Small offices and studios keep tens of terabytes of shared files but have no server room. They need a tower file server (a NAS) that stands on a desk or shelf beside people, runs day and night, and holds twelve hard drives.

A drive fails now and then. An untrained user must find it by a light at its bay and change it from the front while the rest keeps running. No tool may be needed to fit a 3.5 inch drive; a 2.5 inch drive may be screwed in. Each bay can be locked, so that nobody pulls the wrong drive by mistake. Memory and a plug-in card are added with a screwdriver, with the power off.

The electronics group has fixed the 45 W processor and four SO-DIMMs. Drives weigh up to 0.75 kg, draw 6 W, and take up to 20 N to plug in.

| Item | Target or limit |
|---|---|
| Drives | 12, to SFF-8301 (101.6 x 147 x 26.1 mm) or SFF-8201, SATA |
| Size, with feet and fittings | 330 wide, 300 high, 375 mm deep at most |
| Mass without drives | 11 kg at most |
| Finger force to plug, release or unplug a drive | 15 N at most |
| Mains | 100 to 240 V, 50/60 Hz, IEC C14 inlet |
| Power with everything busy | 200 W at most |
| Room | 0 to 40 °C, office dust |
| Air leaving the case | at most 20 K above the room |
| Noise at the desk | 30 dB(A) at most |
| Rear ports | 5 RJ45, 2 USB A, 2 Mini-SAS HD, console, reset |
| Card | one low-profile PCIe x8 |
| Standards | IEC 62368-1, CISPR 32 class B |
| Volume | 10,000 a year |
| Factory cost without drives | 900 euros at most |

---

**Twelve drives in a 330 x 300 front**

The drives set the size. Lying flat in carriers they need a pitch of about 31 mm, so one column of twelve would be 374 mm high, against a limit of 300. Three columns fail on width: the bare drives take 305 of the 330 mm, which leaves 25 mm for three carriers and six walls. Two columns of six fit. I set the pitch at 31.2 mm and the column centres 127 mm apart.

A drive's top then lies 2.9 mm below the next tray's floor. The handles are 27 mm high, so 4.2 mm stays open between them. Both columns together leave about 93 cm² round the handles: two openings of 122 x 191, less twelve faces of 115 x 27.

**Where the board and supply go**

The backplanes stand 185.5 mm behind the front and the rear panel's inside at 328, so some 140 mm remains behind the drives. The main board stands upright at the right, partly beside the cage and partly in this space. Laid flat above the cage it would lie higher than the rear fans, which couldn't draw through its heat sink. It would need a third fan, and noise is tight.

The supply lies on a rear arm of the deck, the cage's roof, whose top is at 216 mm. A full ATX unit, 86 mm high, would bring the case to 303 mm. A Flex ATX unit is 40.5 mm high and keeps the case at 270. Its 550 W covers even all drives starting at once: 12 x 2 A x 12 V = 288 W, plus about 100 W for the rest. The drives still start in groups, to spare the backplanes' 12 V feeds. The card plugs into the upright board and lies flat beside the supply.

**Air that shouldn't make itself heard**

At the design load of 175 W and a rise of 15 K, the flow is 175 / (1.2 x 1005 x 0.015) = 9.7 l/s. Two 120 mm fans, rated at 35 l/s each in free air, can turn slowly for that. Two 80 mm fans have 0.44 of the face, so the same air would move 2.25 times as fast.

Air enters round the handles, passes the drives, goes through a 42 x 22 mm window behind each bay, and leaves by the rear grilles. A moulded duct makes half of the right fan draw through the processor's heat sink. Side vents feed the board and the supply.

**A lever that plugs and unplugs**

The limit of 15 N is below the connector's 20 N, so each tray has a lever. The whole face of the bay is the handle. It turns on a 3 mm pin, 14 mm from its left end and 85 mm from the lock, where the fingers work. Opened to 42 degrees, its heel presses on a steel catch bent from the cage wall and moves the tray 6.6 mm. The contacts overlap by 4.2 mm, so they are clear by then. The pull is 20 / (1 + 85/14), about 3 N. On the way in, a hook behind the same catch draws the tray home.

For the latch I weigh a release button against a push-push catch. A button means another moulded moving piece in 120,000 trays a year. Push-push needs a bent wire on the tray and a heart-shaped cam moulded into the handle. Pressing the lock end about 2.4 mm squeezes a foam buffer and frees the wire; a torsion spring then lifts the handle. I estimate up to 8 N for this push.

The lock is an acetal rotor, turned a quarter turn by a 4 mm hexagon key. Its bolt lies between ribs of the tray with 0.3 mm to spare each way, so the handle can be neither pressed nor pulled.

**Trays without screws**

A bent steel tray would need a separate hinge post, latch seat and light-pipe mounts. At 120,000 a year a mould pays for itself, and the cost aim decides for it: the tray is one moulding in flame-rated PC-ABS with all of these in it. Its 2 mm floor runs in guides formed from the cage walls, with two bent ramps at each mouth.

Two side strips hold the drive. Their pins pass through rubber grommets into its side holes, so it hangs in rubber and needs no tool. In the bay the strips' flared ends stand 0.9 mm from the cage wall, so the pins can't come out. A clear pipe carries each bay's light from the backplane to the handle.

Steel tabs at the back of the cage stop the tray, so the socket takes no blow. Guide posts on the socket enter the drive 7.2 mm before home and centre it.

**A box of 1 mm steel**

Base, cage walls, deck, front frame, rear panel and covers are 1 mm galvanised steel, stamped in progressive dies. Rivets join the cage, base, deck and front frame. Screws hold what must come off. A 1 mm sheet holds only two turns of an M3 thread, so tapped collars raise the depth to 2.1 mm.

One side panel fits both sides when turned over, which saves a set of tools. Visible steel is powder coated, except the two small pieces at the card slot, with bare zinc under the gaskets. The dies punch the outer panels from outside, so that the burr lies within.

Vents are hexagons 5 mm across flats. Conductive foam, 1 mm thick, is squeezed into 0.7 mm seams. Serrated screws bond the covers to the rear panel.

**Moulded, extruded and bought**

The bezel, handles, strips, button and duct are moulded PC-ABS; lenses and pipes are polycarbonate. The heat sink is a sawn aluminium extrusion. Fans, supply, sockets, grommets, gaskets, pins and screws are standard parts, which serves the cost aim.

**Order of assembly**

1. Rivet the cage walls to base and deck, then the front frame; screw on the feet.
2. Screw the backplanes behind the cage.
3. Build the bezel with pipes, button and light board, and screw it on from behind.
4. Mount the board and heat sink on the board plate, and fit it.
5. Fit the rear panel with its fans and duct, then the supply and cables.
6. Fit the slot blank and its cover, the gaskets, side panels and top cover.
7. Build the trays and push them in with their handles open.

**Check against the brief**

- Drives: met, twelve bays for 3.5 inch drives, with floor holes for 2.5 inch ones.
- Lock and tool-free change: met. Any 4 mm key opens the lock, so it stops mistakes and not thieves. A change while the rest runs is to be tested; the backplane's hot-plug circuit isn't in the model yet.
- Light at each bay: its brightness is to be tested, as it crosses a gap of 5.6 mm between pipe and lens.
- Size: met, 300 x 270 x 339 mm against 330 x 300 x 375; the card slot's shelf and cover reach farthest back.
- Mass: met, 9.8 kg of the 11 allowed.
- Finger force: to be tested; the highest estimate is 8 N, for the release.
- Mains: met by the bought supply, rated 100 to 240 V, and its C14 inlet.
- Power: to be tested; estimated at 175 W.
- Room and air rise: to be tested; 200 W at 9.7 l/s would give 17 K. There is no dust filter; one must be added, or the fins and vents shown to stay clear.
- Noise: to be tested. Twelve equal drives are 11 dB louder than one, which leaves each 19 dB(A) even with silent fans; drive data must be compared with that.
- Ports and card: the rear panel has openings for them all, and the five network jacks are placed; the other connectors and the card's socket are still to be drawn, and their fit and a card's to be tested.
- Memory and card access: met for memory, behind the right side panel. Missed for the card, under the top cover: the slot's ISO 7380 screw takes a hexagon key, and a cross-recessed one must replace it.
- Standards: to be tested. Radio noise is the risk, because the trays are plain plastic without shields, which must be added if the test fails.
- Volume: not shown; stamping and moulding suit 10,000 a year, but cycle times and assembly hours have to be worked out.
- Cost: not costed. The shared side panel, one-piece trays and standard bought parts serve it.

Other weak spots stay open: the fans have no flaps, so if the right one stops, the left draws outside air back through the heat sink; temperatures with one fan have to be worked out, and flaps added if they are too high. Six drives plugging in bend a backplane by an estimated 0.4 mm, still to be tested; it needs a stiffener if solder joints suffer. A handle shut before its tray is in must be popped open again. Fans and supply are changed with the power off.

design.py (build123d, millimetres) builds the pieces and their assembly, and ends with product, the parts list, where each made piece names the folder of its shop programs. Part 1 of 2:

FILE: design.py
"""Twelve-bay tower storage server. x runs to the right, y back from the bezel's face, z up from the desk."""
from math import cos, radians, sin, tan

from build123d import *


# Case
WIDTH, HEIGHT, CORNER, SEAM = 300, 270, 17, 250
FOOT_D, FOOT_H, FOOT_SHOULDER = 33, 7, 2
FEET = [(x, y) for x in (-129, 129) for y in (45, 300)]
T, BEND = 1, 1  # sheet thickness and inside radius
KNEE = T + BEND
ROLL = 0.2  # the case is punched from outside: the die rolls the outer edges over and leaves the burr within
SIDE, FLOOR = WIDTH / 2, FOOT_H + T
FRONT, REAR, DECK = 22, 328, 215  # front frame's face, rear panel's inside, deck's underside
BASE_L, BASE_R = REAR + T - FRONT, 1
TAP, COLLAR_H, CLEAR, RIVET_HOLE, PILOT = 3, 1.1, 3.4, 3.2, 2.3  # tapped collars and holes
HEX, HEX_PITCH = 5, 6.6  # vent holes, small enough to hold radio noise in
VENT_Y, VENT_GRID = 182, (26, 5)
PANEL_MID = (FLOOR + SEAM) / 2
COVER_Y, COVER_X = REAR - 10, SIDE - 6  # end of the covers' long flanges; line of the side screws
SIDE_SCREWS = [PANEL_MID + z for z in (-85, 0, 85)]
TOP_SCREWS = [(x, HEIGHT - 8) for x in (-115, 0, 115)]
TONGUE_X, TONGUE_W = 141, 5  # top cover's tongues
GASKET_W, GASKET_T, SEAM_GAP = 4, 1, 0.7  # conductive foam in the covers' seams, and the gap that squeezes it
LONG_GASKET, SHORT_GASKET, GASKET_Y = 280, 236, FRONT + 9.5
CROSS_X = (-95, 0, 95)  # fasteners across the frame
FRAME_Y, FRAME_Z, REAR_FOOT_Y = FRONT + 8, DECK + 8, REAR - 7

# Bays, numbered from the top left
COLUMN, PITCH, LOWEST, FACE = 63.5, 31.2, 40.8, 5
ROWS = [LOWEST + PITCH * k for k in range(6)]
BAYS = [(x, z) for z in reversed(ROWS) for x in (-COLUMN, COLUMN)]
BAY_MID = sum(ROWS) / len(ROWS)
OPENING_W, OPENING_H = 122, 191

# Bezel
BEZEL_WALL, FACET_X, FACET_D = 2.5, 131.5, 6.5
RECESS_W, RECESS_H, RECESS_Z, RECESS_D = 260, 212, 120.5, 7
LIGHT_Z, LIGHTS, LIGHT = 248.5, (-63.5, -36.5, 31, 50.2, 69.4, 88.6), 2.6
BUTTON_W, BUTTON_H, BUTTON_Y, BUTTON_BACK, LENS_D = 22, 8, 0.8, 7, 6.4
BEZEL_SCREWS = [(x, z) for x in (-139, 139) for z in (35, 130, 225)]
LIGHT_BOARD_Y, LIGHT_SCREWS, LIGHT_PLUG = 13.8, (-52, -21, 21, 79), 60
SWITCH_H, SWITCH_BODY, SWITCH_TRAVEL, BUTTON_GAP = 4.3, 3.4, 0.25, 0.5  # the gap keeps the switch free
STROKE, LENS_BACK = BUTTON_GAP + SWITCH_TRAVEL, BUTTON_Y + 3
BUTTON_SPRING_L = LIGHT_BOARD_Y - SWITCH_BODY - LENS_BACK

# Tray: x and z from the handle's middle, y from its face
HANDLE_W, HANDLE_H, HANDLE_D, BEVEL_H, BEVEL_D = 115, 27, 6.5, 5, 2
LOCK_X, DASH_X, LAMP_X = 41.5, 49, -53.8
WALL, KNUCKLE = 2, 11  # wall; inside of the hinge knuckles
PIVOT, PIN_D, PIN_L, OPEN, PUSH = (-43.5, 9.5), 3, 26, 42, 1.6  # hinge and its angles
CATCH_X, CATCH_Y, CATCH_Z, CATCH_W = -53.3, 10, 8.8, 9  # the cage's catch
NOSE, NOSE_T, NOSE_TOP, LEAN = 22, 2.8, 10.7, 2  # tray's front wall
SHUT_X, SHUT = -52.2, 4  # step at that wall's left end, and its lean, on which the mould shuts
TRAY_FLOOR, TRAY_HALF, TRAY_SIDE, TRAY_TOP = -15, 59.6, 52.8, -1.25
TAIL_L, TAIL_BEVEL = 6, 0.6  # the floor's pointed tail
STRIP_END, STRIP_TAB, STRIP_FLARE = 4.5, 7, 2.3  # a side strip beyond its pin, and its finger tab
LATCH_X, LATCH_Z, LATCH_Y, LATCH_TAIL, LATCH_D, LATCH_R = 53.1, 4.4, 9.5, 79.5, 1, 1.2  # latch wire
LATCH_PEG, LATCH_LEG, LATCH_FREE, LATCH_DROP = 2.8, 9, 5.5, 2.15  # the free wire drops on a rest at half its length
BUFFER_X, BUFFER_Z, BUFFER_W, BUFFER_T = 50.5, -7.5, 7, 8  # foam pad that the finger presses against
CAM_X, CAM_Z = 48.9, LATCH_Z - 1.3  # floor and middle of the heart cam
KEY_W, KEY_Y, KEY_END = 2.4, 3.7, 6.1  # the lock rotor's two keys and their pockets
BOLT_W, BOLT_Y, BOLT_END, BOLT_LEAD = 2.6, 14.2, 16.4, 0.6  # its T-shaped bolt, and the lead-in on it and on the tray's ribs
NECK, CLIP_D, CLIP_Y, CLIP_X, CLIP_LEG = 3.4, 1, 7.7, LOCK_X - 13, 16.5  # lock's detent
CLIP_R = (NECK + CLIP_D) / 2 - 0.04
COIL_R, COIL_D, COIL_PITCH, COIL_TURNS, COIL_Z = 4.2, 1.1, 1.15, 6, -10.1  # handle spring
LEGS = (20, 23.2), (-8, 20.2)  # way and length of its legs, to the tray and to the handle
PIPE, PIPE_PEGS, PIPE_Y, STUB_Y = 2.5, (27.5, 165), 17.6, 12  # light pipe, and the lens's stub that swings past its end

# 3.5 inch drive to SFF-8301, its SATA plug to SFF-8323; 2.5 inch bottom holes to SFF-8201
DRIVE_W, DRIVE_L, DRIVE_H, DRIVE_Z, DRIVE_END = 101.6, 147, 26.1, -12.8, 172.5
DRIVE_HOLES, HOLE_Z = (DRIVE_END - 28.5 - 101.6, DRIVE_END - 28.5), DRIVE_Z + 6.35
SATA_X, SATA_Z, SATA_GAP = 20.7, DRIVE_Z + 3.5, 8
SATA_POST, SATA_LOCK = 19.5, 1.7  # the socket's guide posts, and the holes for the board locks under them
SMALL_HOLES = [(SATA_X - 4.8 + x, DRIVE_END - y) for x in (-30.86, 30.86) for y in (14, 90.6)]

# Cage and backplane
BAY_HALF, BACKPLANE, BACKPLANE_T, SILL = 60, FACE + DRIVE_END + SATA_GAP, 2.4, 16
TRAY_END = BACKPLANE - T - FACE
GUIDE_Y, GUIDE_L, GUIDE_GAP, GUIDE_H = 105, 137, 2.5, 3
GUIDE_Z = TRAY_FLOOR + GUIDE_GAP / 2 - 0.1  # the floor lies on the lower lip's paint
RAMP_ENDS, RAMP_GAP, RAMP_L, RAMP_H, RAMP_BEND, RAMP = (32, 29.5), 3, 10, 2.5, 0.8, 18  # funnel at the mouth of each guide, and its angle
RIVET_X, RIVET_Y, TAB_X, TAB_Z = 53.5, (70, 170), 54, -10
CAGE_RIVETS = [(c + x, y) for c in (-COLUMN, COLUMN) for x in (-RIVET_X, RIVET_X) for y in RIVET_Y]
BACKPLANE_HOLES = [(x, z + TAB_Z) for x in (-TAB_X, TAB_X) for z in ROWS]
BACKPLANE_PLUGS = {"power": (4, ROWS[4] + 6), "data": (9, ROWS[1] + 6)}
DATA_BEND = 22  # radius of the Mini-SAS cables

# Main board, upright at the right: places are (y, z)
PCB, BOARD_X, STANDOFF = 1.6, 132, 8
PLATE_X, BOARD_Y, BOARD_Z = BOARD_X + PCB + STANDOFF, (130, REAR - 2), (16, 246)
BOARD_HOLES = [(y, z) for y in (136, 296) for z in (22, 240)] + [(240, 22), (215, 240)]
PLATE_FOOT_X, PLATE_FEET, PLATE_TOP, PLATE_TONGUES = 134, (120, 195, 270), (110, DECK + 9), (90, 241)
CPU, CPU_SIZE, CPU_H, PAD = (248, 130), 37.5, 3, 0.2
SINK_L, SINK_W, SINK_BASE, FIN_H, FINS, FIN_PITCH = 76, 128, 5, 40, 23, 5.4
SINK_HOLES = [(y, z) for y in (-26, 26) for z in (-5 * FIN_PITCH, 5 * FIN_PITCH)]  # close to the chip, so the board stays flat
SINK_SCREWS = [(CPU[0] + y, CPU[1] + z) for y, z in SINK_HOLES]
MAIN_SCREWS = [(-y, z) for y, z in BOARD_HOLES + SINK_SCREWS]
SHOULDER = 18  # of the heat sink's screws
SPRING_L = SHOULDER - CPU_H - PAD - SINK_BASE
DIMMS = [(y, z) for y in (146, 186) for z in (85, 175)]
JACKS, JACK, PORT_FACE = [28 + 20 * k for k in range(5)], (16, 21.8, 13.5), REAR + 0.5  # RJ45
JACK_GAP = 0.6  # round a jack in its window; the shield's spring tabs bridge it
PORTS = {"usb": (129, 17.2, 16.4), "sas 1": (148, 13, 13.6), "sas 2": (164, 13, 13.6), "console": (191, 32, 13.4)}  # z, width, height
RESET = (BOARD_X - 4, 214)
MAIN_PLUGS = {"power": (262, 40), "data 1": (222, 28), "data 2": (222, 50), "fan 1": (262, 205), "fan 2": (278, 205), "lights": (146, 226)}
SLOT_Z, BLANK_L, BLANK_W, BLANK_T, BLANK_X, BLANK_HOLE = 231, 79.2, 18.42, 0.8, BOARD_X - 64, REAR + 6.35  # PCIe low profile
BLANK_SHIFT, SLOT_SCREW = 3.2, SLOT_Z + BLANK_W / 2  # the bracket's tab lies to one side
HATCH_L, HATCH_W, HATCH_Z = 22, 23.5, SLOT_Z + 3.75  # window in which a card's tab is lifted

# Fans 120 x 25 with holes on 105, and a Flex ATX supply
FANS, FAN, FAN_T, FAN_HOLES = [(x, BAY_MID) for x in (-78, 44)], 120, 25, 105
FAN_SCREWS = [(x + i * FAN_HOLES / 2, z + k * FAN_HOLES / 2) for x, z in FANS for i in (-1, 1) for k in (-1, 1)]
DUCT_Y, DUCT_X, DUCT_Z = (226, 271, 299), (80.5, 117), (54, 196)  # mouth and two knees; roof and open side; at the rear panel
DUCT_R = 8  # of its knees
DUCT_SCREWS = [(80, DUCT_Z[0] - 2.3), (80, DUCT_Z[1] + 2.3)]
PSU_W, PSU_L, PSU_H = 81.5, 150, 40.5
PSU = (-68, DECK + T + PSU_H / 2)
PSU_HOLES, PSU_INLET = [(-36, -16), (-36, 16), (36, -16)], -17
ARM_SCREWS = [(PSU[0] + x, DECK - 7) for x in (-30, 30)]


def across(y):
    """The plane at depth y, sketched in x and z; it faces the front."""
    return Plane.XZ.offset(-y)


def flange(at, out, up, width, height, r=BEND):
    """A right-angle bend and its leg. It starts at the point `at` on the outer face, runs `out` and turns `up`."""
    with BuildPart() as p:
        with BuildSketch(Plane(at, x_dir=out, z_dir=Vector(out).cross(Vector(up)))):
            with Locations((0, r + T)):
                Circle(r + T)
                Circle(r, mode=Mode.SUBTRACT)
            Rectangle(r + T, r + T, align=Align.MIN, mode=Mode.INTERSECT)
            with Locations((r, r + T)):
                Rectangle(T, height - r - T, align=Align.MIN)
        extrude(amount=width / 2, both=True)
        if r == BEND:
            fillet(p.edges().filter_by(Axis(at, out)).group_by(Axis(at, up))[-1], 1.5)
    return p.part


def holes(plane, places, d):
    """Round holes through the sheet that lies against the plane."""
    with BuildSketch(plane) as s:
        with Locations(*places):
            Circle(d / 2)
    extrude(s.sketch, T + COLLAR_H, both=True, mode=Mode.SUBTRACT)


def collars(plane, places, way=1):
    """Extruded collars, tapped M3, that stand on the plane."""
    with BuildSketch(plane) as s:
        with Locations(*places):
            Circle((TAP + T) / 2)
    extrude(s.sketch, way * COLLAR_H)
    holes(plane, places, TAP)


def honeycomb(columns, rows):
    """Middles of staggered vent holes, about the origin."""
    return [((i - (columns - 1 - k % 2) / 2) * HEX_PITCH, (k - (rows - 1) / 2) * HEX_PITCH * cos(radians(30)))
            for k in range(rows) for i in range(columns - k % 2)]


def vents(plane, places):
    """Hexagonal holes with broken edges, through the sheet whose outside lies in the plane and whose inside lies above it."""
    with BuildPart() as punch:
        with BuildSketch(Plane.XY.offset(-ROLL)):
            RegularPolygon(HEX / 2 + 2 * ROLL, 6, major_radius=False, rotation=30)
        extrude(amount=2 * ROLL, taper=45)
        extrude(punch.faces().sort_by(Axis.Z)[-1], T)
    add(Compound([plane * Pos(place) * punch.part for place in places]), mode=Mode.SUBTRACT)


def break_edges(p, outside):
    """Breaks the cut edges of the face that lies in the plane `outside`, and of all that is bent from it."""
    skin = [p.faces().filter_by(outside).filter_by(lambda f: outside.contains(f.center())).sort_by(SortBy.AREA)[-1]]
    others, cut = [f for f in p.faces() if f not in skin], []
    for face in skin:
        for edge in face.edges().filter_by(lambda e: not e.is_closed):
            for beside in [f for f in others if edge in f.edges()]:
                if beside.normal_at(edge @ 0.5).dot(face.normal_at(edge @ 0.5)) > 0.99:
                    others.remove(beside)
                    skin.append(beside)
                else:
                    with BuildPart(mode=Mode.PRIVATE) as wedge:
                        with BuildSketch(Plane(edge @ 0, x_dir=face.normal_at(edge @ 0), z_dir=edge % 0)):
                            RegularPolygon(ROLL, 4)
                        sweep(path=edge)
                    cut.append(wedge.part)
    add(cut, mode=Mode.SUBTRACT)


def drafted(plane, place, outline, height, taper, mode):
    """The outline drawn from its place on the plane to that height, narrowing by the taper."""
    with BuildPart() as p:
        extrude(outline, abs(height))
        if taper:
            draft(p.faces().filter_by(Axis.Z, reverse=True), Plane.XY, taper)
    add(plane * Pos(place) * Rot(180 * (height < 0), 0, 0) * p.part, mode=mode)


def post(plane, place, d, height, taper=0.5, mode=Mode.ADD):
    """A round boss or cored hole, d across at the plane."""
    with BuildSketch() as s:
        Circle(d / 2)
    drafted(plane, place, s.sketch, height, taper, mode)


def rib(plane, place, w, h, height, taper=0.5, r=0, mode=Mode.ADD):
    """A rib or pocket, w x h at the plane."""
    with BuildSketch() as s:
        RectangleRounded(w, h, r) if r else Rectangle(w, h)
    drafted(plane, place, s.sketch, height, taper, mode)


def round_root(p, r):
    """Rounds the foot of the rib or boss that was last set on a wall's back."""
    fillet(p.edges(Select.LAST).group_by(Axis.Y)[0], r)


def make_base(blank=False):
    """Both edges of its rim lie open to the hand; the blank still has the upper one square."""
    with BuildPart() as p:
        with BuildSketch(Plane.XY.offset(FOOT_H)):
            with Locations((0, FRONT + BASE_L / 2)):
                RectangleRounded(WIDTH, BASE_L, BASE_R)
        extrude(amount=T)
        chamfer(p.faces().sort_by(Axis.Z)[0].edges(), ROLL)
        if not blank:
            chamfer(p.faces().sort_by(Axis.Z)[-1].edges(), ROLL)
        top = Plane.XY.offset(FLOOR)
        holes(top, CAGE_RIVETS + [(x, FRAME_Y) for x in CROSS_X], RIVET_HOLE)
        holes(top, [(x, REAR_FOOT_Y) for x in CROSS_X] + [(PLATE_FOOT_X, y) for y in PLATE_FEET], CLEAR)
        collars(top, FEET)
    return p.part


def ramps():
    """For each ramp, the middle (y, z) of the line where its bend starts, with x pointing into its window."""
    return [Plane(Pos(y, z + GUIDE_Z + k * RAMP_GAP / 2) * Rot(0, 0, k * (90 - RAMP)) * Pos(-RAMP_BEND, k * RAMP_L / 2))
            for z in ROWS for k, y in zip((-1, 1), RAMP_ENDS)]


def make_cage_wall(side):
    """Left (-1) or right (1) wall of a column"""
    front, back, outer, inward = FACE + CATCH_Y + KNEE, BACKPLANE - KNEE, side * (BAY_HALF + T), (-side, 0, 0)
    low, high = SILL + 0.5, DECK - KNEE
    with BuildPart() as p:
        with BuildSketch(Plane.YZ.offset(outer)):
            Polygon((front, low), (38, low), (38, FLOOR + KNEE), (back, FLOOR + KNEE), (back, high), (front, high), align=None)
            with Locations(*[(GUIDE_Y, z + GUIDE_Z + k * (GUIDE_GAP / 2 + T + GUIDE_H / 2)) for z in ROWS for k in (-1, 1)]):
                Rectangle(GUIDE_L, GUIDE_H, mode=Mode.SUBTRACT)
            with Locations(*ramps()):
                Rectangle(RAMP_H + 2.2 * T, RAMP_L + 2.2 * T, align=(Align.MIN, Align.CENTER), mode=Mode.SUBTRACT)
        extrude(amount=T, dir=inward)
        with BuildSketch(Plane.YZ.offset(side * BAY_HALF)):  # lips that guide the trays' floors
            with Locations(*[(GUIDE_Y, z + GUIDE_Z + k * (GUIDE_GAP + T) / 2) for z in ROWS for k in (-1, 1)]):
                Rectangle(GUIDE_L, T)
        extrude(amount=GUIDE_H, dir=inward)
        add([flange((outer, at.origin.X, at.origin.Y), (0, at.x_dir.X, at.x_dir.Y), inward, RAMP_L, T + RAMP_H, RAMP_BEND) for at in ramps()])  # they lead into the lips
        for z, way in (FLOOR + KNEE, -1), (high, 1):
            add(flange((outer, 110, z), (0, 0, way), inward, 140, 14))
            holes(Plane.XY.offset(z + way * T), [(side * RIVET_X, y) for y in RIVET_Y], RIVET_HOLE)
        add([flange((outer, back, z + TAB_Z), (0, 1, 0), inward, 12, 11) for z in ROWS])  # stops, and seats of the backplane
        collars(across(BACKPLANE - T), [(x, z) for x, z in BACKPLANE_HOLES if x * side > 0])
        if side < 0:  # catches for the handles
            add([flange((outer, front, z + CATCH_Z), (0, -1, 0), inward, CATCH_W, CATCH_X - outer) for z in ROWS])
    return p.part


def make_deck():
    """Roof of the cage, with an arm under the supply"""
    half, front, back, arm = COLUMN + BAY_HALF + T, FRONT + T + KNEE, REAR - KNEE, 44
    with BuildPart() as p:
        with BuildSketch(Plane.XY.offset(DECK)):
            with Locations((0, (front + BACKPLANE) / 2)):
                RectangleRounded(2 * half, BACKPLANE - front, 2)
            with Locations((PSU[0], (BACKPLANE + back) / 2)):
                Rectangle(2 * arm, back - BACKPLANE)
            with Locations((half, PLATE_TOP[0])):
                Rectangle(PLATE_X - T - KNEE - half, 20, align=(Align.MIN, Align.CENTER))
        extrude(amount=T)
        add(flange((0, front, DECK), (0, -1, 0), (0, 0, 1), 220, 14))
        add(flange((PLATE_X - T - KNEE, PLATE_TOP[0], DECK), (1, 0, 0), (0, 0, 1), 20, 15))
        add(flange((PSU[0], back, DECK + T), (0, 1, 0), (0, 0, -1), 2 * arm, 14))
        holes(Plane.XY.offset(DECK), CAGE_RIVETS, RIVET_HOLE)
        holes(across(FRONT + T), [(x, FRAME_Z) for x in CROSS_X], RIVET_HOLE)
        collars(Plane.YZ.offset(PLATE_X - 2 * T), [PLATE_TOP], -1)
        collars(across(REAR - T), ARM_SCREWS)
    return p.part


def end_plate(half, flange_w):
    """Outline of the front frame and the rear panel: round at the top, relieved for the foot flange."""
    with BuildSketch() as s:
        with Locations((0, FLOOR)):
            Rectangle(2 * half, HEIGHT - T - SEAM_GAP - KNEE - FLOOR, align=(Align.CENTER, Align.MIN))
        fillet(s.vertices().group_by(Axis.Y)[-1], CORNER - T - KNEE)
        with Locations((0, FLOOR)):
            Rectangle(flange_w + 4, 2 * KNEE, mode=Mode.SUBTRACT)
    return s.sketch


def make_front_frame():
    half, back, lintel = SIDE - T - SEAM_GAP - KNEE, (0, 1, 0), BAY_MID + OPENING_H / 2
    with BuildPart() as p:
        with BuildSketch(across(FRONT)):
            add(end_plate(half, 210))
            with Locations(*[(x, (SILL + lintel) / 2) for x in (-COLUMN, COLUMN)]):  # their edges back the cage walls
                RectangleRounded(2 * (BAY_HALF + T + 0.2), lintel - SILL, 0.5, mode=Mode.SUBTRACT)
            with Locations((LIGHT_PLUG, LIGHT_Z)):  # for the light board's plug
                RectangleRounded(22, 10, 2, mode=Mode.SUBTRACT)
            with Locations(*[(x, SEAM + T / 2 - 0.2) for x in (-TONGUE_X, TONGUE_X)]):  # the gaskets lift the tongues against their upper edges
                Rectangle(TONGUE_W + 0.8, T + 0.6, mode=Mode.SUBTRACT)
        extrude(amount=-T)
        add(flange((0, FRONT, FLOOR + KNEE), (0, 0, -1), back, 210, 13))
        add(flange((0, FRONT, HEIGHT - T - SEAM_GAP - KNEE), (0, 0, 1), back, 250, 12))
        add([flange((k * half, FRONT, PANEL_MID), (k, 0, 0), back, SEAM - FLOOR - 0.4, 12) for k in (-1, 1)])
        holes(across(FRONT), [(x, FRAME_Z) for x in CROSS_X], RIVET_HOLE)
        holes(across(FRONT), BEZEL_SCREWS, CLEAR)
        holes(Plane.XY.offset(FLOOR), [(x, FRAME_Y) for x in CROSS_X], RIVET_HOLE)
    return p.part


def make_rear_panel():
    """With two 120 mm fan seats, the ports and a PCIe low-profile slot"""
    outside, forward = REAR + T, (0, -1, 0)
    grille = [(x + u, z + v) for x, z in FANS for u, v in honeycomb(17, 21) if u * u + v * v < 56**2]
    with BuildPart() as p:
        with BuildSketch(across(outside)):
            add(end_plate(SIDE - KNEE - 0.2, 210))
            with Locations(*[(BOARD_X - JACK[2] / 2, z) for z in JACKS]):
                Rectangle(JACK[2] + 2 * JACK_GAP, JACK[0] + 2 * JACK_GAP, mode=Mode.SUBTRACT)
            for z, w, h in PORTS.values():
                with Locations((BOARD_X + 0.4 - h / 2, z)):
                    Rectangle(h, w, mode=Mode.SUBTRACT)
            with Locations(PSU):
                RectangleRounded(63, 34, 2, mode=Mode.SUBTRACT)
            with Locations((BLANK_X + 34, SLOT_Z)):
                RectangleRounded(56, 12, 1, mode=Mode.SUBTRACT)
            with Locations((BLANK_X + KNEE - HATCH_L / 2, HATCH_Z)):  # the blank's shelf is bent out of this window
                Rectangle(HATCH_L, HATCH_W, mode=Mode.SUBTRACT)
            with Locations(*[(PLATE_X - T / 2, z) for z in PLATE_TONGUES]):
                Rectangle(T + 0.5, 7, mode=Mode.SUBTRACT)
        extrude(amount=T)
        add(flange((0, outside, FLOOR + KNEE), (0, 0, -1), forward, 210, 14))
        add(flange((0, outside, HEIGHT - T - SEAM_GAP - KNEE), (0, 0, 1), forward, 250, 12))
        add(flange((BLANK_X + KNEE, REAR, HATCH_Z), (-1, 0, 0), (0, 1, 0), HATCH_W - 3, 11))
        inside = across(REAR)
        holes(inside, FAN_SCREWS, 5.5)
        holes(inside, [(PSU[0] + x, PSU[1] + z) for x, z in PSU_HOLES], 3.9)
        holes(inside, ARM_SCREWS + DUCT_SCREWS + [RESET], CLEAR)
        collars(inside, TOP_SCREWS + [(x, z) for x in (-COVER_X, COVER_X) for z in SIDE_SCREWS])
        collars(Plane.XY.offset(FLOOR + T), [(x, REAR_FOOT_Y) for x in CROSS_X])
        collars(Plane.YZ.offset(BLANK_X + T), [(BLANK_HOLE, SLOT_SCREW)])
        break_edges(p, across(outside))
        vents(across(outside), grille)
    return p.part

def make_board_plate():
    """Carries the main board; the memory is reached through its window"""
    front, back, low, top = PLATE_TOP[0] - 12, REAR - 1, FLOOR + KNEE, SEAM - 1.5 - KNEE
    with BuildPart() as p:
        with BuildSketch(Plane.YZ.offset(PLATE_X)):
            with Locations(((front + back) / 2, (low + top) / 2)):
                RectangleRounded(back - front, top - low, 2)
            with Locations(*[(back, z) for z in PLATE_TONGUES]):
                Rectangle(4, 6)
            with Locations((168, CPU[1])):
                RectangleRounded(94, 186, 6, mode=Mode.SUBTRACT)
            with Locations(*BOARD_HOLES, *SINK_SCREWS):
                Circle(4.2 / 2, mode=Mode.SUBTRACT)
            with Locations(PLATE_TOP):
                Circle(CLEAR / 2, mode=Mode.SUBTRACT)
        extrude(amount=-T)
        add(flange((PLATE_X, PLATE_FEET[1], low), (0, 0, -1), (-1, 0, 0), 170, 13))
        add(flange((PLATE_X, (front + back) / 2, top), (0, 0, 1), (-1, 0, 0), back - front - 8, 12))  # backs the card's socket
        collars(Plane.XY.offset(FLOOR + T), [(PLATE_FOOT_X, y) for y in PLATE_FEET])
    return p.part


def make_top_cover():
    flat, length, mid = SIDE - CORNER, REAR - FRONT, (FRONT + REAR) / 2
    reach = SIDE - TONGUE_X + TONGUE_W / 2
    with BuildPart() as p:
        with Locations((0, mid, HEIGHT - T / 2)):
            Box(2 * flat, length, T)
        for k in -1, 1:
            add(flange((k * flat, mid, HEIGHT), (k, 0, 0), (0, 0, -1), length, HEIGHT - SEAM - KNEE, CORNER - T))
            add(flange((k * SIDE, (FRONT + 2 + COVER_Y) / 2, SEAM + KNEE), (0, 0, -1), (-k, 0, 0), COVER_Y - FRONT - 2, reach))
            with Locations((k * TONGUE_X, FRONT, SEAM + T / 2)):  # tongue in the front frame
                Box(TONGUE_W, 10, T)
            with Locations((k * (SIDE - T / 2), REAR, SEAM + KNEE)):  # closes the seam behind the long flange
                Box(T, REAR - COVER_Y - 1.2, KNEE - 0.3, align=(Align.CENTER, Align.MAX, Align.MAX))
        add(flange((0, REAR, HEIGHT), (0, 1, 0), (0, 0, -1), 250, 12.5))
        holes(across(REAR + T), TOP_SCREWS, CLEAR)
        break_edges(p, Plane.XY.offset(HEIGHT))
    return p.part


def make_side_panel():
    """About its outer face and half height; turned over, it fits the other side."""
    half, inward, start = (SEAM - FLOOR) / 2 - SEAM_GAP, (-1, 0, 0), FRONT + 14
    with BuildPart() as p:
        with BuildSketch(Plane.YZ):
            with Locations(((FRONT + REAR) / 2, 0)):
                Rectangle(REAR - FRONT, 2 * half)
            with Locations(*[((start + COVER_Y) / 2, k * half) for k in (-1, 1)]):  # reliefs of the long flanges
                Rectangle(COVER_Y - start + 2.4, 2 * KNEE, mode=Mode.SUBTRACT)
        extrude(amount=-T)
        for k in -1, 1:
            add(flange((0, (start + COVER_Y) / 2, k * (half - KNEE)), (0, 0, k), inward, COVER_Y - start, 7.5))
            with Locations((-5.15, start - 2, k * (half - T / 2))):  # finger behind the front frame's flange
                Box(4.7, 10, T)
        add(flange((0, REAR, 0), (0, 1, 0), inward, 2 * half - 10, 12))
        holes(across(REAR + T), [(COVER_X - SIDE, z - PANEL_MID) for z in SIDE_SCREWS], CLEAR)
        break_edges(p, Plane.YZ)
        vents(Plane((0, VENT_Y, 0), x_dir=(0, 1, 0), z_dir=inward), honeycomb(*VENT_GRID))
    return p.part


def make_slot_blank():
    """PCIe low-profile bracket, from the seat of its tab"""
    t = BLANK_T
    with BuildPart() as p:
        with BuildSketch(Plane.XY.offset(-BLANK_W / 2)) as s:
            Polygon((0, 0), (0, 10.6), (-t, 10.6), (-t, -t), (BLANK_L, -t), (BLANK_L, 0), align=None)
            outside, inside = s.vertices().sort_by_distance((-t, -t))[:2]
            fillet(outside, 2 * t)
            fillet(inside, t)
        extrude(amount=BLANK_W + BLANK_SHIFT)
        with Locations((0, 2.4, BLANK_W / 2)):  # the face keeps its width, and the tab is set to one side
            Box(2 * BLANK_L, 10, 10, align=(Align.CENTER, Align.MAX, Align.MIN), mode=Mode.SUBTRACT)
        with Locations((2.4, 0, BLANK_SHIFT - BLANK_W / 2)):
            Box(10, 30, 10, align=(Align.MAX, Align.CENTER, Align.MAX), mode=Mode.SUBTRACT)
        with Locations(*[(BLANK_L, 0, k * (10.2 / 2 + 5)) for k in (-1, 1)]):  # the tongue
            Box(2 * 7.3, 10, 10, mode=Mode.SUBTRACT)
        holes(Plane.YZ, [(BLANK_HOLE - REAR, SLOT_SCREW - SLOT_Z)], CLEAR)
    return p.part


def make_slot_cover():
    """Clamps the bracket's tab and shuts the window above it"""
    seat, width = BLANK_X - BLANK_T, HATCH_W + 5
    with BuildPart() as p:
        with BuildSketch(across(REAR + T)):
            with Locations((seat - KNEE, HATCH_Z)):
                Rectangle(HATCH_L - 2, width, align=(Align.MAX, Align.CENTER))
        extrude(amount=-T)
        fillet(p.edges().filter_by(Axis.Y).group_by(Axis.X)[0], 1.5)
        add(flange((seat - KNEE, REAR + T, HATCH_Z), (1, 0, 0), (0, 1, 0), width, 10))
        holes(Plane.YZ.offset(seat), [(BLANK_HOLE, SLOT_SCREW)], CLEAR)
    return p.part


def duct_form(inset=0):
    """The air duct as a solid block; inset by its wall, the room in it."""
    mouth, knee, throat = DUCT_Y[0], DUCT_Y[1] + inset / 2, DUCT_Y[2] + inset / 2
    roof, side, middle, low, high = DUCT_X[0] + inset, DUCT_X[1] + inset, FANS[1][0] + inset, DUCT_Z[0] + inset, DUCT_Z[1] - inset
    with BuildPart() as p:
        with BuildSketch() as plan:
            Polygon((roof, mouth), (side - 5.5, mouth), (side, REAR), (middle - 1.5, REAR), (middle, throat), (roof - 1, knee), align=None)
            fillet(plan.vertices().filter_by_position(Axis.Y, knee, throat), DUCT_R)
        extrude(amount=HEIGHT)
        with BuildSketch(Plane.YZ) as profile:
            Polygon((mouth, low + 12.5), (knee, low + 11.5), (throat, low + 0.8), (REAR, low), (REAR, high), (mouth, high - 2.5), align=None)
            fillet(profile.vertices().filter_by_position(Axis.X, knee, throat), DUCT_R)
        extrude(amount=SIDE, mode=Mode.INTERSECT)
        fillet([e for e in p.edges() if e.center().X < roof and abs((e % 0.5).Y) > 0.5], 1.5 * WALL - inset)
    return p.part


def make_air_duct():
    """Half of the right fan draws through the heat sink; if that fan stops, the left one draws outside air back through it"""
    rear = across(REAR)
    with BuildPart() as p:
        add(duct_form())
        add(duct_form(WALL), mode=Mode.SUBTRACT)
        with BuildPart(mode=Mode.SUBTRACT) as notch:  # clears the fan
            rib(rear, FANS[1], FAN + 2, FAN + 2, FAN_T + 0.5, 1)
            fillet(notch.faces().sort_by(Axis.Y)[0].edges(), WALL / 2)
        for place in DUCT_SCREWS:
            post(rear, place, 6.2, 12)
            post(rear, place, PILOT, 10.5, mode=Mode.SUBTRACT)
    return p.part


def bezel_form(inset=0):
    """The bezel as a solid block; inset by its wall, the room behind it."""
    shift = 1.15 * inset
    with BuildPart() as p:
        rib(across(FRONT), (0, (HEIGHT + FOOT_H) / 2), WIDTH - 2 * inset, HEIGHT - FOOT_H - 2 * inset, FRONT - inset, 1, CORNER - inset)
        if not inset:
            chamfer(p.faces().sort_by(Axis.Y)[0].edges(), 1.5)
        with BuildSketch():  # side facets
            Polygon((FACET_X + inset / 5, inset), (SIDE, inset), (SIDE, FACET_D + inset), align=None)
            mirror(about=Plane.YZ)
        extrude(amount=HEIGHT, mode=Mode.SUBTRACT)
        if inset:  # round inside corner along the rim
            folds = p.edges().filter_by(Axis.Z).group_by(Axis.Y)[0]
            fillet(p.edges().filter_by_position(Axis.Y, 0, FACET_D + inset) - folds, inset / 2)
        with BuildSketch(across(shift - inset * 0.15)):
            with Locations((0, RECESS_Z)):
                RectangleRounded(RECESS_W + inset, RECESS_H + inset, 9)
        with BuildSketch(across(RECESS_D + shift)):
            with Locations((0, BAY_MID)):
                RectangleRounded(2 * COLUMN + OPENING_W + 1 + inset, OPENING_H + 1 + inset, 5)
        loft(mode=Mode.SUBTRACT)
        if inset:  # and behind the recess
            fillet(p.faces().sort_by(Axis.Y)[0].inner_wires()[0].edges(), inset / 2)
        else:
            rib(across(0), (0, LIGHT_Z), BUTTON_W + 6.4, BUTTON_H + 4.4, -1.8, 45, 2.2, Mode.SUBTRACT)
            for x in LIGHTS:
                rib(across(0), (x, LIGHT_Z), LIGHT + 1.2, LIGHT + 1.2, -0.5, 45, 0.9, Mode.SUBTRACT)
    return p.part


def make_bezel():
    inner, floor = across(BEZEL_WALL), RECESS_D + 1.15 * BEZEL_WALL
    with BuildPart() as p:
        add(bezel_form())
        add(bezel_form(BEZEL_WALL), mode=Mode.SUBTRACT)
        with BuildSketch(across(RECESS_D)):
            with Locations((-COLUMN, BAY_MID), (COLUMN, BAY_MID)):
                RectangleRounded(OPENING_W, OPENING_H, 4.5)
        extrude(amount=RECESS_D - floor, mode=Mode.SUBTRACT)
        rib(across(floor), (0, BAY_MID), 1.6, OPENING_H - 4, floor + 0.3 - FRONT)  # behind the centre bar
        round_root(p, BEZEL_WALL / 4)
        for x, z in BEZEL_SCREWS:
            post(across(3.8), (x, z), 6.2, 3.8 - FRONT)
            post(across(FRONT), (x, z), PILOT, 16, mode=Mode.SUBTRACT)
        for x in LIGHT_SCREWS:
            post(inner, (x, LIGHT_Z), 6, BEZEL_WALL - LIGHT_BOARD_Y)
            round_root(p, BEZEL_WALL / 4)
            post(across(LIGHT_BOARD_Y), (x, LIGHT_Z), PILOT, LIGHT_BOARD_Y - BEZEL_WALL, mode=Mode.SUBTRACT)
        rib(inner, (0, LIGHT_Z), BUTTON_W + 6.4, BUTTON_H + 5, BEZEL_WALL - BUTTON_BACK, 8, 2)  # the button's guide
        round_root(p, BEZEL_WALL / 4)
        rib(across(BUTTON_BACK), (0, LIGHT_Z), BUTTON_W + 0.7, BUTTON_H + 0.7, BUTTON_BACK, 0.5, 1, Mode.SUBTRACT)
        for x in LIGHTS:
            rib(inner, (x, LIGHT_Z), LIGHT, LIGHT, BEZEL_WALL, 0, 0.5, Mode.SUBTRACT)
    return p.part


def make_button():
    with BuildPart() as p:
        rib(across(BUTTON_BACK), (0, 0), BUTTON_W + 0.2, BUTTON_H + 0.2, BUTTON_BACK - BUTTON_Y, 1, 0.8)
        rib(across(BUTTON_BACK), (0, 0), BUTTON_W + 3, BUTTON_H + 3, -1.2, 0, 1)  # flange
        rib(across(BUTTON_BACK + 1.2), (0, 0), BUTTON_W - 2, BUTTON_H - 1.9, BUTTON_BACK - BUTTON_Y - 0.6, 0.5, 0.5, Mode.SUBTRACT)
        post(across(BUTTON_Y), (0, 0), LENS_D - 0.6, -1.8, 0, Mode.SUBTRACT)
    return p.part


def make_button_lens():
    """The lit power symbol; its stem presses the switch."""
    tip = LIGHT_BOARD_Y - SWITCH_H - BUTTON_GAP
    with BuildPart() as p:
        post(across(BUTTON_Y), (0, 0), LENS_D - 0.7, -1.8, 0)
        rib(across(BUTTON_Y + 1.8), (0, 0), 14, 5.4, -1.2, 0, 1)  # shoulder that gathers the light
        post(across(LENS_BACK), (0, 0), 2.8, LENS_BACK - tip, 1)
        with BuildSketch(across(BUTTON_Y)):
            Circle(2.4)
            Circle(1.7, mode=Mode.SUBTRACT)
            Rectangle(2, 3, align=(Align.CENTER, Align.MIN), mode=Mode.SUBTRACT)
            Rectangle(0.7, 2.5, align=(Align.CENTER, Align.MIN))
        extrude(amount=-0.2, mode=Mode.SUBTRACT)
    return p.part


def make_status_pipe():
    with BuildPart() as p:
        rib(across(BEZEL_WALL), (0, 0), LIGHT + 0.08, LIGHT + 0.08, BEZEL_WALL - 0.3, 0, 0.54)
        post(across(BEZEL_WALL), (0, 0), 4, BEZEL_WALL + 1.5 - LIGHT_BOARD_Y, 2)
    return p.part


def make_foot():
    with BuildPart() as p:
        with BuildSketch(Plane.XZ):
            Polygon((4.5, 0), (FOOT_D / 2 - 0.3, 0), (FOOT_D / 2, FOOT_H), (2.1, FOOT_H), (2.1, 4.5), (4, 4.5), align=None)
        revolve(axis=Axis.Z)
        Box(2.5, FOOT_D, 1.6, mode=Mode.SUBTRACT)  # groove across the sole
    return p.part


def handle_form(inset=0):
    """The handle as a solid block; inset by its wall, the room behind it."""
    top, edge = HANDLE_H / 2, 1.25 * inset
    with BuildPart() as p:
        rib(across(HANDLE_D), (0, 0), HANDLE_W - 2 * inset, HANDLE_H - 2 * edge, HANDLE_D - inset, 1, 3 - 0.75 * inset)
        with BuildSketch(Plane.YZ):
            Polygon((inset, top - BEVEL_H), (inset + BEVEL_D, top), (inset, top), align=None)
            mirror(about=Plane.XZ)
        extrude(amount=HANDLE_W / 2, both=True, mode=Mode.SUBTRACT)
        if inset:  # round inside corners
            fillet(p.edges().filter_by(Axis.X).group_by(Axis.Y)[1], inset / 2)
    return p.part


def lamp(grow=0):
    """The triangular light of a handle."""
    with BuildSketch() as s:
        Polygon((-1.2, -2.6), (1.9, 0), (-1.2, 2.6), align=None)
        fillet(s.vertices(), 0.4)
        if grow:
            offset(amount=grow)
    return s.sketch.moved(Pos(LAMP_X, 0))


def make_handle():
    px, py = PIVOT
    hook, stop = CATCH_Y + T + 0.5, NOSE - 0.4 - py
    tip = 0.2 - HANDLE_W / 2
    lug = py + (stop - (px - tip) * sin(radians(OPEN))) / cos(radians(OPEN))  # just clears the tray's front wall when open
    tongue = NOSE - 0.6 - (CAM_X - px) * sin(radians(PUSH))  # meets that wall when pressed
    inner = across(WALL)
    with BuildPart() as p:
        add(handle_form())
        add(handle_form(WALL), mode=Mode.SUBTRACT)
        with BuildPart():  # flanges with the hinge's eyes and the hook
            with BuildSketch(Plane.XY.offset(KNUCKLE)):
                Polygon((CATCH_X + 2, HANDLE_D), (45, HANDLE_D), (px + 3, py + 4.4), (tip + 5, lug + 5 * tan(radians(OPEN))),
                        (tip, lug), (tip, hook + 0.9), (tip + 1.5, hook), (CATCH_X + 1, hook), (CATCH_X + 2, hook - 1), align=None)
            extrude(amount=HANDLE_H / 2 - KNUCKLE)
            with BuildSketch(Plane.YZ):
                Polygon((HANDLE_D, KNUCKLE), (NOSE, KNUCKLE), (NOSE, KNUCKLE + (NOSE - HANDLE_D) * tan(radians(1))), align=None)
            extrude(amount=HANDLE_W / 2, both=True, mode=Mode.SUBTRACT)
            with Locations(PIVOT):
                Cylinder((PIN_D + 0.15) / 2, HANDLE_H, mode=Mode.SUBTRACT)
            mirror(about=Plane.XY)
        with BuildSketch(Plane.XY.offset(TRAY_TOP)):  # heel, which lies flat on the tray's stop when open
            with Locations((-HANDLE_W / 2, HANDLE_D)):
                Polygon((0, 0), (WALL, 0), (1.9, 1.9 * tan(radians(OPEN))), align=None)
        extrude(amount=-9)
        seat = CLIP_Y - CLIP_D / 2 - 0.05
        rib(inner, (3, 0), 68, 1.2, WALL - seat)  # spine, with the clip's barb and peg
        round_root(p, WALL / 4)
        rib(across(seat), (CLIP_X - 3.5, 0), 1.4, 1, -0.5, 0)
        post(inner, (CLIP_X, 0), NECK + 0.1, WALL - 9)
        post(inner, (BUFFER_X, BUFFER_Z), BUFFER_W, WALL + BUFFER_T + 0.4 - NOSE)  # hollow boss that meets the buffer
        post(across(NOSE - BUFFER_T), (BUFFER_X, BUFFER_Z), BUFFER_W - 2.8, NOSE - BUFFER_T - WALL, mode=Mode.SUBTRACT)
        post(inner, (LOCK_X, 0), 11.2, WALL - seat)
        post(across(0), (LOCK_X, 0), 9.4, -0.7, 45, Mode.SUBTRACT)  # the lock's seat
        post(across(0), (LOCK_X, 0), 8, -KEY_Y, mode=Mode.SUBTRACT)
        with BuildSketch(across(KEY_Y)):  # a quarter turn for the rotor's keys
            with Locations((LOCK_X, 0)):
                Circle(3.9)
            with Locations(*[(LOCK_X + k * (KEY_W / 2 + 2), k * (KEY_W / 2 + 2)) for k in (-1, 1)]):
                Rectangle(4, 4, mode=Mode.SUBTRACT)
        extrude(amount=KEY_Y - KEY_END, mode=Mode.SUBTRACT)
        post(across(KEY_Y), (LOCK_X, 0), 5.4, KEY_Y - CLIP_Y, 0, Mode.SUBTRACT)
        rib(Plane.YZ.offset(HANDLE_W / 2), (WALL + 2.8, CAM_Z), 6, 11, CAM_X - 1 - HANDLE_W / 2, 1, mode=Mode.SUBTRACT)  # way out of the cam's slide
        rib(across(WALL - 0.2), (CAM_X - 1, CAM_Z), 2.2, 9.6, WALL - 0.2 - tongue)  # tongue of the push-push latch
        with BuildSketch(Plane.YZ.offset(CAM_X - 0.5)):
            with Locations((LATCH_Y, LATCH_Z)):
                Polygon((-1.1, -0.7), (-0.8, -1.3), (9, -5.9), (9, -5.5), (-0.5, 3.3), (-0.9, 3), (0.5, 0.6), (0.5, -0.3), (0.2, -0.55), align=None)  # heart
                Polygon((-4.6, -1.6), (-1.3, 0.8), (-1.3, 1.2), (-4.6, 1.2), align=None)  # tooth that leads the wire into its notch
        extrude(amount=3.4)
        with BuildSketch(across(0)):
            add(lamp())
        extrude(amount=-WALL, mode=Mode.SUBTRACT)
        with BuildSketch(across(0)):
            with Locations((DASH_X, 0)):
                SlotOverall(3.2, 1)
        extrude(amount=-0.4, mode=Mode.SUBTRACT)
    return p.part


def make_handle_lens():
    with BuildPart() as p:
        with BuildSketch(across(WALL)):
            add(lamp(-0.05))
        extrude(amount=WALL - 0.2)
        rib(across(WALL), (LAMP_X + 0.5, 0), 3.8, 6, -1.2, 0, 0.5)  # shoulder
        rib(across(WALL + 1.2), (LAMP_X + 0.2, 0), 2.4, 2.4, WALL + 1.2 - STUB_Y, r=0.5)  # stub toward the light pipe
    return p.part


def make_lock_rotor():
    with BuildPart() as p:
        post(across(KEY_Y - 0.1), (0, 0), 7.4, KEY_Y - 0.7, 0)
        post(across(9.5), (0, 0), 5, 6.2, 0)
        rib(across(KEY_END - 0.2), (0, 0), 7, KEY_W, KEY_END - KEY_Y, 0)  # keys
        with BuildSketch(across(BOLT_Y)):  # bolt: locked, the handle can be neither pressed nor pulled
            Circle(2.5)
            Rectangle(BOLT_W, 5, mode=Mode.INTERSECT)
        extrude(amount=BOLT_Y - BOLT_END)
        chamfer(p.edges(Select.LAST).filter_by(Axis.Z), BOLT_LEAD)
        post(across(9.5), (0, 0), BOLT_W - 0.2, 9.5 - BOLT_Y - BOLT_LEAD, 0)  # its stem keeps off the ribs
        with BuildSketch(across(CLIP_Y)):  # square neck for the clip
            Circle(3)
            Rectangle(NECK, NECK, mode=Mode.SUBTRACT)
        extrude(amount=CLIP_D / 2 + 0.1, both=True, mode=Mode.SUBTRACT)
        with BuildSketch(across(0.6)):  # takes a 4 mm hexagon key
            RegularPolygon(4.1 / 2, 6, major_radius=False)
        extrude(amount=-2.2, mode=Mode.SUBTRACT)
        rib(across(0.6), (3, 0), 2, 1, -0.4, 0, mode=Mode.SUBTRACT)  # pointer
        post(across(2.8), (0, 0), 2, -3.4, 0, Mode.SUBTRACT)
    return p.part

def make_tray():
    """Carrier of one drive, with the hinge post and the latch wire's seat"""
    top, lean = TRAY_FLOOR + WALL, (NOSE_TOP - TRAY_FLOOR - WALL) * tan(radians(LEAN))
    floor, roof, end = Plane.XY.offset(top), Plane.XY.offset(NOSE_TOP), TRAY_END
    px, py = PIVOT
    web = COIL_Z + spring_leg(1)[0].Z + COIL_D - NOSE_TOP  # down to the spring
    heel = py + (HANDLE_W / 2 + px) * sin(radians(OPEN)) - (py - HANDLE_D) * cos(radians(OPEN))
    with BuildPart() as p:
        with BuildSketch(Plane.YZ):  # front wall
            Polygon((NOSE, top), (NOSE + NOSE_T, top), (NOSE + NOSE_T - lean, NOSE_TOP), (NOSE - lean, NOSE_TOP), align=None)
        extrude(amount=TRAY_HALF, both=True)
        with BuildSketch(across(NOSE - 2)):  # its ends: low for the light pipe, slotted for the latch wire
            Polygon((-56.6, top), (56.5, top), (56, NOSE_TOP), (LATCH_X + 1.2, NOSE_TOP), (LATCH_X + 0.65, TRAY_TOP), (LATCH_X - 0.65, TRAY_TOP),
                    (LATCH_X - 1.2, NOSE_TOP), (SHUT_X + (NOSE_TOP - TRAY_TOP) * tan(radians(SHUT)), NOSE_TOP),
                    (SHUT_X, TRAY_TOP), (-56.4, TRAY_TOP), align=None)
        extrude(amount=-6, mode=Mode.INTERSECT)
        with BuildSketch(floor):
            Polygon((0, NOSE), (TRAY_HALF, NOSE), (TRAY_HALF, end - 5), (TRAY_HALF - 1.5, end), (51, end), (48, DRIVE_END - 4), (0, DRIVE_END - 4), align=None)
            mirror(about=Plane.YZ)
            with Locations(*[(x, y) for x in (-33, 2, 30) for y in (51, 96, 141)]):
                RectangleRounded(22, 38, 4, mode=Mode.SUBTRACT)
        extrude(amount=-WALL)
        with BuildSketch(Plane.YZ):  # lead-in to the guides
            Polygon((end - TAIL_L, TRAY_FLOOR), (end, TRAY_FLOOR), (end, TRAY_FLOOR + TAIL_BEVEL), align=None)
            Polygon((end - TAIL_L, top), (end, top - TAIL_BEVEL), (end, top), align=None)
        extrude(amount=TRAY_HALF, both=True, mode=Mode.SUBTRACT)
        with Locations(*[Pos(x, y, TRAY_FLOOR) * Rot(180, 0, 0) for x, y in SMALL_HOLES]):
            CounterSinkHole(1.6, 2.9, WALL, 90)
        for k in -1, 1:
            rib(floor, (k * TRAY_SIDE, (NOSE + 1 + DRIVE_END) / 2), WALL + 0.1, DRIVE_END - NOSE - 1, TRAY_TOP - top)
        inside = p.edges().filter_by_position(Axis.Y, NOSE + 2, DRIVE_END - 1).filter_by_position(Axis.X, -TRAY_SIDE - WALL, TRAY_SIDE + WALL)
        fillet(inside.filter_by(lambda e: e.length > 10 and e.is_interior), WALL / 2)  # the walls' feet and corners
        fillet(p.edges().filter_by(Axis.X).group_by(Axis.Z)[0].sort_by(Axis.Y)[0], 0.9 * WALL)
        with BuildSketch(Plane.YZ):  # for the grommets
            with Locations(*[(y, HOLE_Z) for y in DRIVE_HOLES]):
                Circle(3)
        extrude(amount=TRAY_HALF, both=True, mode=Mode.SUBTRACT)
        for y in PIPE_PEGS:
            post(floor, (LAMP_X, y), 4.6, TRAY_TOP - top)
            post(Plane.XY.offset(TRAY_TOP), (LAMP_X, y), 2, -10, mode=Mode.SUBTRACT)
        tail = LATCH_X, LATCH_TAIL + LATCH_R  # the latch wire's hairpin springs into this slot
        rib(floor, tail, 3.3, 6.4, LATCH_Z - LATCH_R - top, r=1)
        rib(Plane.XY.offset(LATCH_Z), tail, LATCH_D, 2 * LATCH_R + LATCH_D - 0.08, -LATCH_LEG - LATCH_D / 2 - 0.1, 0, mode=Mode.SUBTRACT)
        rib(Plane.XY.offset(TRAY_TOP), (TRAY_SIDE, (LATCH_Y + LATCH_TAIL) / 2), 1.8, 2, LATCH_Z - LATCH_DROP - LATCH_D / 2 - TRAY_TOP)  # rest that aims the wire
        rib(Plane.XY.offset(TRAY_TOP), (-54.3, (heel + NOSE + 1) / 2), 4, NOSE + 1 - heel, -9.3)  # stop of the open handle
        post(roof, PIVOT, 7, -2 * NOSE_TOP)  # hinge post, which carries the spring, on two webs and a gusset
        for angle in 90, 33:
            length = (NOSE + 0.4 - py) / sin(radians(angle))
            rib(Plane(roof.location * Pos(PIVOT) * Rot(0, 0, angle)), (length / 2 + 1, 0), length - 2, 3, web)
        with BuildSketch(roof):
            Polygon((px - 3, py), (px + 2, py - 2), (px + 35, NOSE), (-50.8, NOSE), align=None)
        extrude(amount=-WALL)
        post(roof, PIVOT, PIN_D - 0.02, -2 * NOSE_TOP, 0, Mode.SUBTRACT)
        with BuildSketch() as jaws:  # the lock's bolt passes between these ribs, or lies across their pocket
            with Locations((0, (12.2 + NOSE + 0.6) / 2)):
                Rectangle(9, NOSE + 0.6 - 12.2)
                Rectangle(BOLT_W + 0.5, NOSE, mode=Mode.SUBTRACT)
            with Locations((0, (BOLT_Y + BOLT_END) / 2)):
                Rectangle(5.6, BOLT_END - BOLT_Y + 0.6, mode=Mode.SUBTRACT)
            chamfer(jaws.vertices().group_by(Axis.Y)[0].sort_by(Axis.X)[1:3], BOLT_LEAD)
        extrude(roof * Pos(LOCK_X, 0) * jaws.sketch, -5 - NOSE_TOP, taper=0.5)
        fillet(p.edges(Select.LAST).filter_by(lambda e: e.length > 10).sort_by(Axis.Y)[-4:], WALL / 4)
    return p.part


def make_side_strip():
    """Its pins enter the drive's 6-32 side holes, 101.6 apart"""
    span = DRIVE_HOLES[1] - DRIVE_HOLES[0]
    end, tip = span / 2 + STRIP_END, span / 2 + STRIP_END + STRIP_TAB
    with BuildPart() as p:
        with BuildSketch():
            SlotOverall(2 * end, 8)
            SlotOverall(2 * tip, 3.4)
        extrude(amount=-WALL - STRIP_FLARE)
        with BuildSketch(Plane.XZ):  # the finger tabs flare out to the cage wall, which so keeps the pins in
            Polygon((0, 0), (0, -WALL), (end, -WALL), (tip, -WALL - STRIP_FLARE), (tip, -STRIP_FLARE), (end, 0), align=None)
            mirror(about=Plane.YZ)
        extrude(amount=4, both=True, mode=Mode.INTERSECT)
        for k in -1, 1:
            post(Plane.XY, (k * span / 2, 0), 2.7, 7)
            post(Plane.XY.offset(7), (k * span / 2, 0), 2.7 - 14 * tan(radians(0.5)), 0.6, 35)
    return p.part


def make_tray_pipe():
    """Carries the bay's light from the backplane to the handle"""
    front, back = PIPE_Y, BACKPLANE - FACE - 2.5
    with BuildPart() as p:
        with Locations((0, (front + back) / 2)):
            Box(PIPE, back - front, PIPE)
        for y in PIPE_PEGS:
            post(Plane.XY.offset(-PIPE / 2), (0, y), 1.9, -4)
        chamfer(p.edges().group_by(Axis.Z)[0], 0.3)
    return p.part


def wire(path, d):
    """Round wire along a path."""
    with BuildPart() as p:
        with BuildSketch(Plane(path @ 0, z_dir=path % 0)):
            Circle(d / 2)
        sweep(path=path)
    return p.part


def make_latch_wire():
    """Follower and spring of the push-push latch, from the corner above its tail"""
    arm, low = LATCH_Y - LATCH_TAIL, LATCH_R - LATCH_LEG
    with BuildLine() as path:
        Line((0, 2 * LATCH_R, -LATCH_R), (0, 2 * LATCH_R, low))
        ThreePointArc((0, 2 * LATCH_R, low), (0, LATCH_R, -LATCH_LEG), (0, 0, low))
        FilletPolyline((0, 0, low), (0, 0, 0), (0, arm, 0), (-LATCH_PEG, arm, 0), radius=LATCH_R)
    return wire(path.wire(), LATCH_D)


def make_lock_clip():
    """Hairpin: it keeps the rotor in and holds its two positions"""
    with BuildLine() as path:
        Line((CLIP_LEG, CLIP_R), (0, CLIP_R))
        CenterArc((0, 0), CLIP_R, 90, 180)
        Line((0, -CLIP_R), (CLIP_LEG, -CLIP_R))
    return wire(path.wire(), CLIP_D)


def spring_leg(k):
    """Root, way and tip of the handle spring's leg to the tray (0) or to the handle (1)."""
    angle, length = LEGS[k]
    way = Vector(cos(radians(angle)), sin(radians(angle)))
    rise = COIL_PITCH * (COIL_TURNS + (LEGS[1][0] - LEGS[0][0] + 180) / 360)
    root = Vector(way.Y, -way.X) * COIL_R * (2 * k - 1) + Vector(0, 0, k * rise)
    return root, way, root + way * length


def make_handle_spring():
    """Torsion spring, its coils drawn as a ring"""
    with BuildPart() as p:
        with BuildSketch(Plane.XY.offset(-COIL_D / 2)):
            Circle(COIL_R + COIL_D / 2 + 0.01)
            Circle(COIL_R - COIL_D / 2 - 0.01, mode=Mode.SUBTRACT)
        extrude(amount=spring_leg(1)[0].Z + COIL_D)
        for k in 0, 1:
            root, way, _ = spring_leg(k)
            post(Plane(root, z_dir=way), (0, 0), COIL_D - 0.02, LEGS[k][1], 0)
    return p.part


def make_heat_sink():
    """Extruded along x, with two lanes free of fins for the screws"""
    lanes = [z for _, z in SINK_HOLES]
    with BuildPart() as p:
        with BuildSketch(Plane.YZ):
            Rectangle(SINK_W, SINK_BASE, align=(Align.CENTER, Align.MIN))
            with Locations(*[(z, SINK_BASE) for k in range(FINS) if (z := (k - FINS // 2) * FIN_PITCH) not in lanes]):
                Polygon((-0.9, 0), (0.9, 0), (0.55, FIN_H), (-0.55, FIN_H), align=None)
        extrude(amount=SINK_L / 2, both=True)
        with Locations(*SINK_HOLES):
            Hole(4.5 / 2)
    return p.part


def coil(outer, d, length):
    """A compression spring, drawn as a tube."""
    with BuildPart() as p:
        with BuildSketch():
            Circle(outer / 2)
            Circle(outer / 2 - d, mode=Mode.SUBTRACT)
        extrude(amount=length)
    return p.part


def make_sink_spring():
    """Presses the heat sink on the processor"""
    return coil(6.6, 1, SPRING_L)


def make_button_spring():
    """Returns the button; it stands on the switch's body"""
    return coil(5, 0.5, BUTTON_SPRING_L)


def board(x, y, screws, pegs=(), windows=(), t=PCB):
    """A bare board between the limits x and y, with screw holes, holes (x, y, d) for its connectors' pegs, and windows (x, y, w, h)."""
    with BuildPart() as p:
        with BuildSketch():
            with Locations((sum(x) / 2, sum(y) / 2)):
                RectangleRounded(abs(x[1] - x[0]), y[1] - y[0], 2)
            for u, v, d in [(u, v, 3.2) for u, v in screws] + list(pegs):
                with Locations((u, v)):
                    Circle(d / 2, mode=Mode.SUBTRACT)
            for u, v, w, h in windows:
                with Locations((u, v)):
                    RectangleRounded(w, h, 3, mode=Mode.SUBTRACT)
        extrude(amount=t)
    return p.part


def data_pegs(x, y):
    return [(x + k * 8, y, 1.55) for k in (-1, 1)]


def make_main_board():
    """Seen from its parts' side, x is the product's -y"""
    usb, console = PORTS["usb"][0], PORTS["console"][0]
    pairs = [*[(z, *pair) for z in JACKS for pair in ((11, 11.4, 3.25), (14, 15.5, 1.5))],  # port, depth behind its face, span, hole
             (usb, 9.5, 13.1, 2.3), (usb, 15.2, 13.1, 2.3), (console, 7.5, 25, 3.2)]
    pegs = [(depth - PORT_FACE, z + k * span / 2, d) for z, depth, span, d in pairs for k in (-1, 1)]
    pegs += [(7.9 - y, z + 34.4, 1.6) for y, z in DIMMS] + [peg for y, z in (MAIN_PLUGS["data 1"], MAIN_PLUGS["data 2"]) for peg in data_pegs(-y, z)]
    return board([-y for y in BOARD_Y], BOARD_Z, MAIN_SCREWS, pegs)


def make_backplane():
    """One for each column, with a window for each bay's air"""
    locks = [(SATA_X + k * SATA_POST, z + SATA_Z, SATA_LOCK) for z in ROWS for k in (-1, 1)]
    return board((-BAY_HALF - 0.5, BAY_HALF + 0.5), (ROWS[0] - 19, ROWS[-1] + 16), BACKPLANE_HOLES,
                 data_pegs(*BACKPLANE_PLUGS["data"]) + locks, [(-26, z + 1, 42, 22) for z in ROWS], BACKPLANE_T)


def make_light_board():
    """Carries the switch and the lamps behind the bezel"""
    return board((LIGHTS[0] - 7, LIGHTS[-1] + 7), (-11, 11), [(x, 0) for x in LIGHT_SCREWS])


# Bought parts
def make_screw(d, length, head_d, head_h, point=0.4):
    """Pan or button head with a recess; `point` is the length of its tip."""
    with BuildPart() as p:
        with BuildSketch(Plane.XZ):
            Polygon((0, -length), (max(d / 2 - point, 0.3), -length), (d / 2, point - length), (d / 2, 0), (head_d / 2, 0),
                    (head_d / 2, head_h * 0.45), (head_d * 0.3, head_h), (0, head_h), align=None)
        revolve(axis=Axis.Z)
        with Locations((0, 0, head_h)):
            Box(d * 0.85, d * 0.2, head_h, mode=Mode.SUBTRACT)
            Box(d * 0.2, d * 0.85, head_h, mode=Mode.SUBTRACT)
    return p.part
